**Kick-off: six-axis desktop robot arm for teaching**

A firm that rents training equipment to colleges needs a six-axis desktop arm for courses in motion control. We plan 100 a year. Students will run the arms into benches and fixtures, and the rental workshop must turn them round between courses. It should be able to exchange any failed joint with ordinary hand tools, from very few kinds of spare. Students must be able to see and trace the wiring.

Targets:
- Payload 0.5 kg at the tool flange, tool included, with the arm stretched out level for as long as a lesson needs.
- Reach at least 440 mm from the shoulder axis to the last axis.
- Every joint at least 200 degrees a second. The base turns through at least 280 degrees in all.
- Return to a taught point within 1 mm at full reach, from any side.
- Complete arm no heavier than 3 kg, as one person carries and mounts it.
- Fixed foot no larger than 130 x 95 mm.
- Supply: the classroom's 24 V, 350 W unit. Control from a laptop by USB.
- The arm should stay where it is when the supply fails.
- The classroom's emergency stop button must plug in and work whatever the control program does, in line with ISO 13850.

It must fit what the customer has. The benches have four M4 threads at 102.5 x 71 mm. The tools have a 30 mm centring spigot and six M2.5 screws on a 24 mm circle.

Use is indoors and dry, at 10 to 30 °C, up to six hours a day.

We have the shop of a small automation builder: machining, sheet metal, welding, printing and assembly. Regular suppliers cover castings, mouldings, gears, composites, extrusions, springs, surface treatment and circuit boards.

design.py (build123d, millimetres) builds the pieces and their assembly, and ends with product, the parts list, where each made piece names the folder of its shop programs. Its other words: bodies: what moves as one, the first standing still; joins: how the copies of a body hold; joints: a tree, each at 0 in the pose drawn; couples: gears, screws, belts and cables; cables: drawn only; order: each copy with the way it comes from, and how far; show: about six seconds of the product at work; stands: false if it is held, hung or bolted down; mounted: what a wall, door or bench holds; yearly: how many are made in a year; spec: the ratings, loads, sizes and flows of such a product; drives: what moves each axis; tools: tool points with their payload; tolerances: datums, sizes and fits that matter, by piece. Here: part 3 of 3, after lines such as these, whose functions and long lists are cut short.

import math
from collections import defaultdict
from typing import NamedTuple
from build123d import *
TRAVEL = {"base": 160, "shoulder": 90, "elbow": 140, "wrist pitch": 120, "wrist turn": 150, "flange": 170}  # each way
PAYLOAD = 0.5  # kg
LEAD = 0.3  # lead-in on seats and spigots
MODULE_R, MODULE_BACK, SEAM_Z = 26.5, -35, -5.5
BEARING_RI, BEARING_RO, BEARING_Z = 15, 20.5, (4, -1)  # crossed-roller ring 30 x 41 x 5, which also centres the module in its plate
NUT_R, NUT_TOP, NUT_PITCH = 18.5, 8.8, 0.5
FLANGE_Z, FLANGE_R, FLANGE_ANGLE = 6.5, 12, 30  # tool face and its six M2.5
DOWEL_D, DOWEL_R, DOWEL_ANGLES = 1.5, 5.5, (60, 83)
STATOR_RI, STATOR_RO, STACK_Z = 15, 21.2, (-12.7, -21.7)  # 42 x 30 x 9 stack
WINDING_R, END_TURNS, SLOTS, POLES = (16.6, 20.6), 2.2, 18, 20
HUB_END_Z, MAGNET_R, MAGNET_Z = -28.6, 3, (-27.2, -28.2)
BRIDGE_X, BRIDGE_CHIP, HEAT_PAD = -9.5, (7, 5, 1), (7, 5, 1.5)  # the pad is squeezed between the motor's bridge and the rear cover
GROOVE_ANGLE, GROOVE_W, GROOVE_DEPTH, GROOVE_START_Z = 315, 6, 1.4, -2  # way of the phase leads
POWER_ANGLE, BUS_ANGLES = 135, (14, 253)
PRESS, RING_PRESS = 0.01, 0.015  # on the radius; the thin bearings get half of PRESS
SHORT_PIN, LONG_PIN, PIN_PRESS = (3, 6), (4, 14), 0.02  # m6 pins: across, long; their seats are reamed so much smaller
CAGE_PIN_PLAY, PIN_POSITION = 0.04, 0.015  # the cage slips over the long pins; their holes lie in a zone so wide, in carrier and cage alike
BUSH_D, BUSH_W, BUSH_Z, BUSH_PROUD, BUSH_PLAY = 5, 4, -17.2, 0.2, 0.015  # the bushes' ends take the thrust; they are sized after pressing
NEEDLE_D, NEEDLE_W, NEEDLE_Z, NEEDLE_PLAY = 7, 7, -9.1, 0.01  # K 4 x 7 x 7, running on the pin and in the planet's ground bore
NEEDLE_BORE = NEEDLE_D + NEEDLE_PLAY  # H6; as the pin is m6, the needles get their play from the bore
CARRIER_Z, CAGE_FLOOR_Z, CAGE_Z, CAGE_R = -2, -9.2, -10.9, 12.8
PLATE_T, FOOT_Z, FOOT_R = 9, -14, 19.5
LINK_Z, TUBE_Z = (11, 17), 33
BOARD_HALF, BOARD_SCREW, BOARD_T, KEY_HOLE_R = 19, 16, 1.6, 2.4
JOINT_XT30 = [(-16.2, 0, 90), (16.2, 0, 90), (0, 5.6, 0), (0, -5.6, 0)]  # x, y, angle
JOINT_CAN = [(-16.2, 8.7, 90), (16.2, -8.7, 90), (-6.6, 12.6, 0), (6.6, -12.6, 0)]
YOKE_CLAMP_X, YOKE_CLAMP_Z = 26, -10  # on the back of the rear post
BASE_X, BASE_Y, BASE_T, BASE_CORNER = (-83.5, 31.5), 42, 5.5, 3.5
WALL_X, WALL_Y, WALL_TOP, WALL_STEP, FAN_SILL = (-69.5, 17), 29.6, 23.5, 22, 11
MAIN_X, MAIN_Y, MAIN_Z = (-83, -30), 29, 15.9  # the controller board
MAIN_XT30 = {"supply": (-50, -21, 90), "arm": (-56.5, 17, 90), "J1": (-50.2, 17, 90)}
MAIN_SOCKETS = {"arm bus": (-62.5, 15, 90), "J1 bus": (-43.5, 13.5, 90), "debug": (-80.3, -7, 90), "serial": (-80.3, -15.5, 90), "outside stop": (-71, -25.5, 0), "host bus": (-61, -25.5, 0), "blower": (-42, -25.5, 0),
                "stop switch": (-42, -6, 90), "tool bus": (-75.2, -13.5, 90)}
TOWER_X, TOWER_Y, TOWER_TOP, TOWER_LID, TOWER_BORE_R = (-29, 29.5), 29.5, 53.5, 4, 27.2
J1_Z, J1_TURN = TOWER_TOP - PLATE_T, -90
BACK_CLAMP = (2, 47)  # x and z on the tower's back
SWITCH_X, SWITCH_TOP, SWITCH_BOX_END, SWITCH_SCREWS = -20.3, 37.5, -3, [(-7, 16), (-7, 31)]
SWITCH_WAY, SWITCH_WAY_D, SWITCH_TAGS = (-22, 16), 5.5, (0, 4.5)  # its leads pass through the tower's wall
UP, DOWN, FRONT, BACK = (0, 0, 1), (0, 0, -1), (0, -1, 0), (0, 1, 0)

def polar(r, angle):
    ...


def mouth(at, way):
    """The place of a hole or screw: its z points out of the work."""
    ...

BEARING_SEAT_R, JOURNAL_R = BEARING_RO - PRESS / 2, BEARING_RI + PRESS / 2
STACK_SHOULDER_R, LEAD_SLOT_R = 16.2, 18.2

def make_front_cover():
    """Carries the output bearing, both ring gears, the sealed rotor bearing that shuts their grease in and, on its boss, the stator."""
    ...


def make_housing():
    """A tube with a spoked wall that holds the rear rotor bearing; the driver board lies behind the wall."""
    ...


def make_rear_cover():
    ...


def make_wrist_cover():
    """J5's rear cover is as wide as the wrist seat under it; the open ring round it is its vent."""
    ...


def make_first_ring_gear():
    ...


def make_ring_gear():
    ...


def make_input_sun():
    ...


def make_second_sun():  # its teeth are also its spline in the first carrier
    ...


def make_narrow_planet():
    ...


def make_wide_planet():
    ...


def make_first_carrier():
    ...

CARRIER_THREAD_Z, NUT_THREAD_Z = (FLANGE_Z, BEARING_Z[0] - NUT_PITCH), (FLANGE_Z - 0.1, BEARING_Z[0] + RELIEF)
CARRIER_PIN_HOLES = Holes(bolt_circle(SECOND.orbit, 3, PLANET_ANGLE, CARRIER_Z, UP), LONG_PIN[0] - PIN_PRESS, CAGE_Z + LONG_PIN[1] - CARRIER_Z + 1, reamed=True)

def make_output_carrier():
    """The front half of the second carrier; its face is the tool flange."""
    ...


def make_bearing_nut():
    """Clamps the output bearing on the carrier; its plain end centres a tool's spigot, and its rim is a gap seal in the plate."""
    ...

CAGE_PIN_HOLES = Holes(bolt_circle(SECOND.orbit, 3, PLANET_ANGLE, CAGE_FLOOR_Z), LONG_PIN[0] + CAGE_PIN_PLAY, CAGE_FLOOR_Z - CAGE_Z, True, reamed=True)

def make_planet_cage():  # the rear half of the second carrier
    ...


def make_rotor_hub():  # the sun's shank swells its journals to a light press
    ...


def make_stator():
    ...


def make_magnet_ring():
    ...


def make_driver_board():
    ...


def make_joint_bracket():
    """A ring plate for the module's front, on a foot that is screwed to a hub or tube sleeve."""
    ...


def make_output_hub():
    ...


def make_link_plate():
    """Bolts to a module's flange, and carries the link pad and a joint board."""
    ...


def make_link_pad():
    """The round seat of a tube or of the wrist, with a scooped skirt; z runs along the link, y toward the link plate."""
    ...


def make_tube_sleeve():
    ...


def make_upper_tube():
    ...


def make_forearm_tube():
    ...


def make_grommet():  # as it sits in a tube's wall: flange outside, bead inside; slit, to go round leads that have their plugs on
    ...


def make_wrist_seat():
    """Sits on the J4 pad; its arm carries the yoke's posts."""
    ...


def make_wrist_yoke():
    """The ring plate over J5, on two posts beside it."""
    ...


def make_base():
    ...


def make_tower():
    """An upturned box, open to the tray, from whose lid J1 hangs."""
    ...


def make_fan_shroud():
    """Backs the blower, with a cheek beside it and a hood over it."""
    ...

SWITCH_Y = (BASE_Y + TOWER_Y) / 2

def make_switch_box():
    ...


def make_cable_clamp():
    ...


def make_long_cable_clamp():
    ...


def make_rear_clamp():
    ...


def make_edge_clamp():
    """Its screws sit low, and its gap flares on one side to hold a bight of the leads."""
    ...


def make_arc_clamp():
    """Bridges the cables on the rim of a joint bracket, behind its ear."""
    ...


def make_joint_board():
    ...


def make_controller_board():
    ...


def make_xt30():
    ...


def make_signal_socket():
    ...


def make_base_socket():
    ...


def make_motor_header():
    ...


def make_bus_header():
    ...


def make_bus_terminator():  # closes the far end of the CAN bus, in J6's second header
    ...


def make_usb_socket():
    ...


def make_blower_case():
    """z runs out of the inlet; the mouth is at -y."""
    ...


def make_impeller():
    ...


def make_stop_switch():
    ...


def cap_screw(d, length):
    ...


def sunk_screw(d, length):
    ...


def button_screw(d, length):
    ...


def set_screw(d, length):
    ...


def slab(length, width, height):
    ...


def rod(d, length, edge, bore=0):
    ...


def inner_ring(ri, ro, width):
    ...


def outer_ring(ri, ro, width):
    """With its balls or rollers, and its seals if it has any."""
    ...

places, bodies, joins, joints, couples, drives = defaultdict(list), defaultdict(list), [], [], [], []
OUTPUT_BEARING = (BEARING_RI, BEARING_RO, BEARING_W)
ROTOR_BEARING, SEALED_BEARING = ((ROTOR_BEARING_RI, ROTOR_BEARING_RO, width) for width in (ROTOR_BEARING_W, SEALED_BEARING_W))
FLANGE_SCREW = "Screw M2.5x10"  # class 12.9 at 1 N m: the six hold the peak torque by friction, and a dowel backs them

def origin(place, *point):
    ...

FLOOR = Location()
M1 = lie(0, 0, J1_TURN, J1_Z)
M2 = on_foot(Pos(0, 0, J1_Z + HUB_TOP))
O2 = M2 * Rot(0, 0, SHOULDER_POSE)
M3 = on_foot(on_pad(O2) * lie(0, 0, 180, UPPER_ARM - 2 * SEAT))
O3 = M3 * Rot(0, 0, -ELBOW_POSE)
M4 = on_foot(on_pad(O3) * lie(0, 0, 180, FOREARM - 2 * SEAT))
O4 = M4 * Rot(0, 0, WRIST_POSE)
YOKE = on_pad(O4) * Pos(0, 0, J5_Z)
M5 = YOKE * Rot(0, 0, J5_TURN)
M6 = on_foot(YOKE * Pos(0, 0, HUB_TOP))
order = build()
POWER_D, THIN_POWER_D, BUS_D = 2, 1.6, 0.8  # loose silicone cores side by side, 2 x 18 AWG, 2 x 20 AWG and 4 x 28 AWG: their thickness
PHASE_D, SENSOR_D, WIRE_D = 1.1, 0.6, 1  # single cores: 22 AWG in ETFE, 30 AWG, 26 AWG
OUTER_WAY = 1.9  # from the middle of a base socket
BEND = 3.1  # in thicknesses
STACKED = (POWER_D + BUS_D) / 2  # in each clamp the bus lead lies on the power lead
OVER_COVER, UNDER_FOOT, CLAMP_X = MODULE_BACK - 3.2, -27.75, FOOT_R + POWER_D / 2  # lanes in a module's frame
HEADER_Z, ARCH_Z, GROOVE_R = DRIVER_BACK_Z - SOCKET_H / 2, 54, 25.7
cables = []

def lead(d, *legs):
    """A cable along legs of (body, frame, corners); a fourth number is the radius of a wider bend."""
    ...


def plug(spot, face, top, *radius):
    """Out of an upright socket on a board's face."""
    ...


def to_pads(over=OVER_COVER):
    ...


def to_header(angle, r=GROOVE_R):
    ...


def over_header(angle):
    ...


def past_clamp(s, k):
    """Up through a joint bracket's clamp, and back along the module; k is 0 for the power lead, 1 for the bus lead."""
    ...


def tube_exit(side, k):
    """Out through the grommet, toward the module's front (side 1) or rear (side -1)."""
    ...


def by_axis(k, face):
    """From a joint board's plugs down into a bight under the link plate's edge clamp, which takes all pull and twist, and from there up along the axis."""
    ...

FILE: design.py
def wire():
    top, main = LINK_Z[1] + BOARD_T, MAIN_Z + BOARD_T
    (left, right), (left_bus, right_bus) = JOINT_XT30[:2], JOINT_CAN[:2]

    # each motor's three phases and its thermistor's pair, side by side along the housing's groove
    inner = LEAD_SLOT_R + 0.65
    for body, frame in (("base", M1), ("shoulder", M2), ("upper arm", M3), ("forearm", M4), ("wrist", M5), ("hand", M6)):
        for d, y in ((SENSOR_D, -2.1), (PHASE_D, -1.15), (PHASE_D, 0), (PHASE_D, 1.15), (SENSOR_D, 2.1)):
            turns = [(r, y, z, BEND * PHASE_D) for r, z in ((inner, -2.7), (GROOVE_R, -2.7), (GROOVE_R, HEADER_Z))]
            lead(d, (body, frame * Rot(0, 0, GROOVE_ANGLE), [(inner, y, STACK_Z[0] + END_TURNS), *turns, (20, y, HEADER_Z)]))

    # in the base: J1, blower, stop switch
    floor = BASE_T + POWER_D / 2 + 0.05
    lead(POWER_D, ("base", FLOOR, [*plug(MAIN_XT30["J1"], main, 35), (-28, 15, 35), (-28, 15, floor)]), ("base", M1, to_pads(floor - J1_Z)))
    lead(BUS_D, ("base", FLOOR, [*plug(MAIN_SOCKETS["J1 bus"], main, 26), (-28, 8.6, 26)]), ("base", M1, to_header(BUS_ANGLES[1], 28.5)))
    for k, (s, tag) in enumerate(zip((1, -1), SWITCH_TAGS)):
        x, y, _ = MAIN_SOCKETS["blower"]
        lead(WIRE_D, ("base", FLOOR, [*plug((x - s * OUTER_WAY, y), main, 26), (-28, -14 + s, 26), (-28, -14 + s, 7.5), (-11 + s, -14 + s, 7.5), (-11 + s, -38, 7.5), (-11 + s, -38, FAN_SILL + 1)]))
        (x, y, _), (way, z) = MAIN_SOCKETS["stop switch"], (SWITCH_WAY[0], SWITCH_WAY[1] + 0.7 * s)
        lead(WIRE_D, ("base", FLOOR, [*plug((x, y + s * OUTER_WAY), main, 25.5 + s), (-33 - s, 6, 21.5 + s), (-33 - s, 17.6, 20.5 + s), (way, 17.6, z), (way, 31.5 + k, z), (SWITCH_X + tag, SWITCH_Y + 1, z), (SWITCH_X + tag, SWITCH_Y + 1, SWITCH_TOP - 15)]))

    # to J2's driver: through the tower's clamp, a loop round J1, and the bracket's clamp
    for d, k, start, end in ((POWER_D, 0, MAIN_XT30["arm"], to_pads()), (BUS_D, 1, MAIN_SOCKETS["arm bus"], over_header(BUS_ANGLES[0]))):
        x, y, z = BACK_CLAMP[0], TOWER_Y + POWER_D / 2 + STACKED * k, 40.2 + 1.5 * k
        lead(d, ("base", FLOOR, [*plug(start, main, z - 3), (-38, TOWER_Y + POWER_D / 2, z), (x, y, z, BEND * POWER_D), (x, y, 57 + k), (8, 70, 58 + 2 * k, 12)]),
             ("shoulder", M2, [(40, -32 + 2 * k, -54, 16), (CLAMP_X + STACKED * k + 2, -34, -30), *past_clamp(1, k), *end]))

    # on from that driver, through the bracket's other clamp and in an arch over J2's axis to the shoulder board
    for d, k, end in ((POWER_D, 0, to_pads(OVER_COVER - 2.2)), (BUS_D, 1, over_header(BUS_ANGLES[1]))):
        arch = [(-19 - k, -24 - k, ARCH_Z + 1.5 * k, 12), (-25 - STACKED * k, -26.5, 7), (-CLAMP_X - STACKED * k, -34, -3)]
        lead(d, ("upper arm", O2, by_axis(k, top)), ("shoulder", M2, [*arch, *past_clamp(-1, k), *end]))

    # through each tube: under the foot to the driver at its end, and out through the grommet and over the axis to the next board
    for body, output, frame, after, following, side in (("upper arm", O2, M3, "forearm", O3, 1), ("forearm", O3, M4, "wrist", O4, -1)):
        into = lambda spot, x, z: (body, output, [*plug(spot, top, z), (x, 22, z), (x, 44, z)])
        on_cover = MODULE_BACK - THIN_POWER_D / 2
        lead(THIN_POWER_D, into(left, -4, 36), (body, frame, [(1.2, -60, -18), (1.2, UNDER_FOOT, -18), (1.2, UNDER_FOOT, OVER_COVER - 3.5), (0, -8, on_cover), (-2, 5, on_cover), *to_pads(OVER_COVER - 0.6)]))
        lead(BUS_D, into(left_bus, -5, 31), (body, frame, [(-1.8, -60, -18), (-1.8, UNDER_FOOT, -18), (-1.8, UNDER_FOOT, OVER_COVER), *over_header(BUS_ANGLES[1])]))
        for d, k, way in ((POWER_D, 0, into(right, 4, 36)), (BUS_D, 1, into(right_bus, 3, 31.5))):
            round_tube = [*past_clamp(-1, k)[:0:-1], (-CLAMP_X - STACKED * k, -39 - 2 * k, FOOT_Z), (-19.5, -40 - 2 * k, 1), (-5, -40 - 2 * k, 10)] if side < 0 else [(2 * k, -40, 24, 12)]
            lead(d, way, (body, frame, [*tube_exit(side, k), *round_tube, (2 * k, -38 - k, ARCH_Z + 1.5 * k, 12)]), (after, following, by_axis(k, top)[::-1]))

    # from the wrist board to J5's driver, and by the yoke's clamp, a loop round J5 and the bracket's clamp to J6's
    lead(POWER_D, ("wrist", O4, [*plug(left, top, 37), (-22, 17, 37), (-22, 33, 30), (-22, 33, 12.5)]), ("wrist", M5, to_pads(MODULE_BACK - 7.5)))
    lead(BUS_D, ("wrist", O4, [*plug(left_bus, top, 33), (-18.5, 19, 43)]), ("wrist", M5, [(*polar(GROOVE_R, BUS_ANGLES[1]), MODULE_BACK - 8), *to_header(BUS_ANGLES[1])]))
    for d, k, start, end in ((POWER_D, 0, right, to_pads()), (BUS_D, 1, right_bus, over_header(BUS_ANGLES[0]))):
        y = CLAMP_X + STACKED * k
        lead(d, ("wrist", O4, [*plug(start, top, 36 + 2 * k), (22 + 2 * k, 16, 36 + k), (22.5 + 2 * k, 32, 32)]),
             ("wrist", YOKE, [(32.5, y, -43.2), (32.5, y, YOKE_CLAMP_Z, BEND * POWER_D), (19.5, y + 0.1, YOKE_CLAMP_Z), (8, 58, 2 * k - 2, 10)]),
             ("hand", M6, [(42, -32 + 2 * k, -62, 10), (y + 3, -34, -30), *past_clamp(1, k), *end]))


wire()


def copies(piece, shape):
    return [place * shape for place in places[piece]]


if __name__ == "__main__":
    assembly = Compound(children=[
        *copies("Base", make_base()),  # Base
        *copies("Tower", make_tower()),  # Tower
        *copies("Fan shroud", make_fan_shroud()),  # Fan shroud
        *copies("Switch box", make_switch_box()),  # Switch box
        *copies("Joint bracket", make_joint_bracket()),  # Joint bracket
        *copies("Output hub", make_output_hub()),  # Output hub
        *copies("Link plate", make_link_plate()),  # Link plate
        *copies("Link pad", make_link_pad()),  # Link pad
        *copies("Tube sleeve", make_tube_sleeve()),  # Tube sleeve
        *copies("Upper tube", make_upper_tube()),  # Upper tube
        *copies("Forearm tube", make_forearm_tube()),  # Forearm tube
        *copies("Grommet", make_grommet()),  # Grommet
        *copies("Wrist seat", make_wrist_seat()),  # Wrist seat
        *copies("Wrist yoke", make_wrist_yoke()),  # Wrist yoke
        *copies("Cable clamp", make_cable_clamp()),  # Cable clamp
        *copies("Edge clamp", make_edge_clamp()),  # Edge clamp
        *copies("Long cable clamp", make_long_cable_clamp()),  # Long cable clamp
        *copies("Rear clamp", make_rear_clamp()),  # Rear clamp
        *copies("Arc clamp", make_arc_clamp()),  # Arc clamp
        *copies("Front cover", make_front_cover()),  # Front cover
        *copies("Housing", make_housing()),  # Housing
        *copies("Rear cover", make_rear_cover()),  # Rear cover
        *copies("Wrist cover", make_wrist_cover()),  # Wrist cover
        *copies("First ring gear", make_first_ring_gear()),  # First ring gear
        *copies("Ring gear", make_ring_gear()),  # Ring gear
        *copies("Input sun", make_input_sun()),  # Input sun
        *copies("Second sun", make_second_sun()),  # Second sun
        *copies("Narrow planet", make_narrow_planet()),  # Narrow planet
        *copies("Wide planet", make_wide_planet()),  # Wide planet
        *copies("First carrier", make_first_carrier()),  # First carrier
        *copies("Output carrier", make_output_carrier()),  # Output carrier
        *copies("Bearing nut", make_bearing_nut()),  # Bearing nut
        *copies("Planet cage", make_planet_cage()),  # Planet cage
        *copies("Rotor hub", make_rotor_hub()),  # Rotor hub
        *copies("Stator", make_stator()),  # Stator
        *copies("Magnet ring", make_magnet_ring()),  # Magnet ring
        *copies("Encoder magnet", rod(2 * MAGNET_R, MAGNET_Z[0] - MAGNET_Z[1], 0.15)),  # Encoder magnet
        *copies("Narrow bush", rod(BUSH_D + 2 * PRESS, BUSH_W, 0.15, SHORT_PIN[0] + BUSH_PLAY)),  # Narrow bush
        *copies("Needle cage", rod(NEEDLE_BORE, NEEDLE_W, 0.3, LONG_PIN[0] + NEEDLE_PLAY)),  # Needle cage
        *copies("Output bearing inner", inner_ring(*OUTPUT_BEARING)),  # Output bearing inner
        *copies("Output bearing outer", outer_ring(*OUTPUT_BEARING)),  # Output bearing outer
        *copies("Sealed bearing inner", inner_ring(*SEALED_BEARING)),  # Sealed bearing inner
        *copies("Sealed bearing outer", outer_ring(*SEALED_BEARING)),  # Sealed bearing outer
        *copies("Rotor bearing inner", inner_ring(*ROTOR_BEARING)),  # Rotor bearing inner
        *copies("Rotor bearing outer", outer_ring(*ROTOR_BEARING)),  # Rotor bearing outer
        *copies("Driver board", make_driver_board()),  # Driver board
        *copies("Bridge chip", slab(*BRIDGE_CHIP)),  # Bridge chip
        *copies("Thermal pad", slab(*HEAT_PAD)),  # Thermal pad
        *copies("Joint board", make_joint_board()),  # Joint board
        *copies("Controller board", make_controller_board()),  # Controller board
        *copies("XT30 socket", make_xt30()),  # XT30 socket
        *copies("Signal socket", make_signal_socket()),  # Signal socket
        *copies("Base socket", make_base_socket()),  # Base socket
        *copies("Motor header", make_motor_header()),  # Motor header
        *copies("Bus header", make_bus_header()),  # Bus header
        *copies("Bus terminator", make_bus_terminator()),  # Bus terminator
        *copies("USB socket", make_usb_socket()),  # USB socket
        *copies("Blower case", make_blower_case()),  # Blower case
        *copies("Impeller", make_impeller()),  # Impeller
        *copies("Stop switch", make_stop_switch()),  # Stop switch
        *copies("Pin 1.5x6", rod(DOWEL_D, 6, 0.15)),  # Pin 1.5x6
        *copies("Short planet pin", rod(*SHORT_PIN, 0.3)),  # Short planet pin
        *copies("Long planet pin", rod(*LONG_PIN, 0.3)),  # Long planet pin
        *copies("Set screw M2x3", set_screw(2, 3)),  # Set screw M2x3
        *copies("Screw M1.6x10", cap_screw(1.6, 10)),  # Screw M1.6x10
        *copies("Screw M2x5", cap_screw(2, 5)),  # Screw M2x5
        *copies("Screw M2x6", cap_screw(2, 6)),  # Screw M2x6
        *copies("Screw M2x8", cap_screw(2, 8)),  # Screw M2x8
        *copies("Screw M2x12", cap_screw(2, 12)),  # Screw M2x12
        *copies("Screw M2.5x4", cap_screw(2.5, 4)),  # Screw M2.5x4
        *copies("Screw M2.5x6", cap_screw(2.5, 6)),  # Screw M2.5x6
        *copies("Screw M2.5x10", cap_screw(2.5, 10)),  # Screw M2.5x10
        *copies("Screw M3x6", cap_screw(3, 6)),  # Screw M3x6
        *copies("Screw M3x12", cap_screw(3, 12)),  # Screw M3x12
        *copies("Button screw M3x4", button_screw(3, 4)),  # Button screw M3x4
        *copies("Sunk screw M2x6", sunk_screw(2, 6)),  # Sunk screw M2x6
        *copies("Sunk screw M2.5x10", sunk_screw(2.5, 10)),  # Sunk screw M2.5x10
        *copies("Sunk screw M2.5x16", sunk_screw(2.5, 16)),  # Sunk screw M2.5x16
        *copies("Sunk screw M3x10", sunk_screw(3, 10)),  # Sunk screw M3x10
    ])

BLACK = "#2b2b2d anodised aluminium"
MADE = {
    ("aluminium 6061-T6", BLACK): ["Base", "Tower", "Joint bracket", "Output hub", "Link plate", "Link pad", "Tube sleeve", "Wrist seat", "Wrist yoke", "Front cover", "Housing", "Rear cover", "Wrist cover"],
    ("aluminium 7075-T6", BLACK): ["Output carrier"],
    ("aluminium 7075-T6", "aluminium"): ["Bearing nut", "Planet cage", "Rotor hub"],
    ("alloy steel 42CrMo4", "steel"): ["First ring gear", "Ring gear", "First carrier"],
    ("case-hardening steel 16MnCr5", "steel"): ["Input sun", "Second sun", "Narrow planet", "Wide planet"],
    ("PA12", "#262628 plastic"): ["Fan shroud", "Switch box", "Cable clamp", "Edge clamp", "Long cable clamp", "Rear clamp", "Arc clamp"],
    ("FR4", "#b01c20 plastic"): ["Joint board", "Controller board"],
    ("FR4", "black plastic"): ["Driver board"],
}
STANDARDS = {"Screw": "ISO4762", "Sunk screw": "ISO10642", "Button screw": "ISO7380", "Set screw": "ISO4026", "Pin": "ISO2338"}
MOTOR = "frameless outer-rotor BLDC motor 48 x 15, 18 slots 20 poles, 24 V, 1.2 ohm, 0.25 N m at 3 A, 0.65 N m at 8 A, with 10k thermistor"
BLOWER = "blower fan 4010, 24 V 2 W"
LIFTED, LOWERED = {"shoulder": 55, "elbow": 45, "wrist pitch": 79.5}, {"shoulder": 95, "elbow": 45, "wrist pitch": 39.5}
OUTPUT_BEARING_NAME = "crossed-roller bearing CRBT305A, 30 x 41 x 5, 2.1 kN and 37 N m static"
ROTOR_BEARING_NAME, SEALED_BEARING_NAME = "ball bearing MR128, 8 x 12 x 2.5", "sealed ball bearing MR128-2RS, 8 x 12 x 3.5"
NUT_THREADS = {"Output carrier": (True, CARRIER_THREAD_Z), "Bearing nut": (False, NUT_THREAD_Z)}


def made(name, material, finish):
    piece = {"folder": name.lower().replace(" ", "_"), "material": material, "finish": finish}
    if name in NUT_THREADS:
        male, (start, end) = NUT_THREADS[name]
        piece["threads"] = [{"male": male, "d": 2 * BEARING_RI, "pitch": NUT_PITCH, "from": [0, 0, start], "to": [0, 0, end]}]
    return piece


def bought(name, material, finish, grams):
    return {"bought": name, "material": material, "finish": finish, "grams": grams}

def pin_pattern(holes, *register):
    """Tolerances of a carrier half. Datums: the face where the halves meet, its register if it has one, then its pin holes."""
    walls = [origin(mouth(*place), holes.d / 2, 0, -LEAD) for place in holes.places]
    return {"general": "ISO 2768-mK", "datums": [[CAGE_R - 1, 0, CARRIER_Z], *register, *walls][:3], "features": [{"at": at, "size": "H7", "position": PIN_POSITION} for at in walls]}


product = {
    "name": "Six-axis carbon fibre desktop robot arm",
    "yearly": 100,
    "pieces": {
        **{name: made(name, material, finish) for (material, finish), names in MADE.items() for name in names},
        **{name: {"bought": f"{STANDARDS[kind]} {name.split()[-1]}", "finish": "blackened steel" if kind in ("Set screw", "Sunk screw") or name == FLANGE_SCREW else "steel" if kind == "Pin" else "stainless steel"} for name in places if (kind := name.rpartition(" ")[0]) in STANDARDS},
        "Upper tube": bought("roll-wrapped 3K carbon fibre tube 39 x 35, cut to 129 and drilled", "carbon fibre", "#454547 plastic", 46),
        "Forearm tube": bought("roll-wrapped 3K carbon fibre tube 39 x 35, cut to 127 and drilled", "carbon fibre", "#454547 plastic", 45),
        "Stator": bought(MOTOR, "electrical steel", "copper", 56),
        "Magnet ring": bought(MOTOR, "steel", "steel", 27),
        "Grommet": bought("split push-in rubber grommet, bore 5, for a hole of 12 in a wall of 2", "rubber EPDM", "black rubber", 0.6),
        "Encoder magnet": bought("NdFeB disc magnet 6 x 1, magnetised across its diameter", "NdFeB", "steel", 0.21),
        "Short planet pin": bought("hardened dowel pin ISO 8734, %d m6 x %d" % SHORT_PIN, "bearing steel 100Cr6", "steel", 0.33),
        "Long planet pin": bought("hardened dowel pin ISO 8734, %d m6 x %d" % LONG_PIN, "bearing steel 100Cr6", "steel", 1.37),
        "Narrow bush": bought("sintered bronze bush 3 x 5 x 4", "sintered bronze", "bronze", 0.35),
        "Needle cage": bought("needle roller bearing cage K 4 x 7 x 7, 1.27 kN static", "bearing steel 100Cr6", "steel", 0.5),
        "Output bearing inner": bought(OUTPUT_BEARING_NAME, "bearing steel 100Cr6", "steel", 8),
        "Output bearing outer": bought(OUTPUT_BEARING_NAME, "bearing steel 100Cr6", "steel", 13),
        "Sealed bearing inner": bought(SEALED_BEARING_NAME, "bearing steel 100Cr6", "steel", 0.4),
        "Sealed bearing outer": bought(SEALED_BEARING_NAME, "bearing steel 100Cr6", "steel", 0.7),
        "Rotor bearing inner": bought(ROTOR_BEARING_NAME, "bearing steel 100Cr6", "steel", 0.3),
        "Rotor bearing outer": bought(ROTOR_BEARING_NAME, "bearing steel 100Cr6", "steel", 0.5),
        "Bridge chip": bought("DRV8316C three-phase bridge, VQFN 7 x 5, 8 A peak", "epoxy", "black plastic", 0.1),
        "Thermal pad": bought("self-adhesive silicone thermal gap pad 7 x 5 x 1.5, 6 W/m K", "silicone", "grey rubber", 0.15),
        "XT30 socket": bought("XT30UPB-M board connector, 15 A", "PA6", "#e6cf10 plastic", 0.9),
        "Signal socket": bought("JST SH BM04B top-entry connector, 4 ways, 1 A", "PA6", "#e8e6dc plastic", 0.1),
        "Base socket": bought("1.25 mm top-entry connector, 4 ways, 1 A", "PA6", "#e8e6dc plastic", 0.15),
        "Motor header": bought("side-entry locking connector, 3 power ways of 6.5 A at 2.1 pitch and 2 signal ways", "PA6", "#e8e6dc plastic", 0.3),
        "Bus header": bought("1 mm side-entry connector, 4 ways, 1 A", "PA6", "#e8e6dc plastic", 0.1),
        "Bus terminator": bought("CAN terminating plug, 120 ohm, for a 1 mm connector of 4 ways", "PA6", "#e8e6dc plastic", 0.1),
        "USB socket": bought("USB-C receptacle, 16 ways", "stainless steel 304", "stainless steel", 0.6),
        "Blower case": bought(BLOWER, "PBT-GF30", "#2a2a2c plastic", 9),
        "Impeller": bought(BLOWER, "PBT-GF30", "#c42428 plastic", 4),
        "Stop switch": bought("KCD11 snap-in rocker switch, 3 A", "PA6", "black plastic", 2),
    },
    "bodies": dict(bodies),
    "joins": joins,
    "joints": joints,
    "couples": couples,
    "drives": drives,
    "tolerances": {"Output carrier": pin_pattern(CARRIER_PIN_HOLES, [JOURNAL_R, 0, 0]), "Planet cage": pin_pattern(CAGE_PIN_HOLES)},
    "tools": [{"on": "Output carrier-6", "at": origin(M6, 0, 0, FLANGE_Z), "payload_kg": PAYLOAD}],
    # Rails: VIN, 24 V 15 A, from an outside 350 W supply through the base's XT30 and F1; +24V, 15 A, behind the controller's
    # stop FETs, to all drivers; 3.3 V, 0.2 A, from a converter on the controller and on each driver. Q6 chops the braking energy.
    # J1..J6 motor: three 22 AWG cores to the bridge in its own module, which is limited to 6.5 A, at J1 and J4 to 2 A; thermistor: two cores to that driver's ADC.
    # J1..J6 encoder and turn counter: on the driver, facing the rotor's magnet; no cable. The counter needs no supply, so each joint
    # knows its angle, and its limits, at switch-on; the zeros are stored once, at assembly.
    # Each driver: two 18 AWG cores (J3 and J4: 20 AWG) from an XT30, and a 4-way bus lead (CAN, ground, RUN). J1 and J2 hang on the
    # controller, the shoulder board on J2's driver, J3 on the shoulder board, J4 on the elbow board, J5 and J6 on the wrist board.
    # The CAN pair ends in 120 ohm at both ends: R6 on the controller, and a terminating plug in J6's second header.
    # Stop: the rocker and the outside stop socket lie in series on two leads each. Either makes the controller ramp all joints to rest, and
    # 0.4 s later a comparator drops RUN and the FETs. There are no holding brakes: without RUN or a supply each driver shorts its
    # windings, and the loaded arm, stretched out, sinks at 35 degrees a second.
    # The socket takes the emergency stop button, which stands out of the arm's reach; it is not drawn, nor is the supply's cord
    # Blower: two leads, from F2 (0.5 A) and Q5.
    # The clamps that no lead passes are free for the supply's cord and a tool's leads.
    "cables": cables,
    "order": order,
    "stands": False,
    "mounted": ["Base-1"],
    "show": [
        {"move": {**LIFTED, "base": -30, "wrist turn": -90, "blower": 1080}, "seconds": 1.2},
        {"move": {**LOWERED, "blower": 1620}, "seconds": 0.6},
        {"move": {**LIFTED, "blower": 2160}, "seconds": 0.6},
        {"move": {"base": 135, "flange": 165, "blower": 3420}, "seconds": 1.4},
        {"move": {**LOWERED, "blower": 3960}, "seconds": 0.6},
        {"move": {**dict.fromkeys(TRAVEL, 0), "blower": 5400}, "seconds": 1.6},
    ],
    "spec": {
        "grams": 2700,
        "volts": 24,
        "watts": 350,
        "mates": [["Output carrier-6", f"PCD {2 * FLANGE_R}"]],
        "loads": [{"on": "Output carrier-6", "newtons": round(9.81 * PAYLOAD), "way": list(DOWN), "at": origin(M6, 0, 0, FLANGE_Z)}],
    },
}
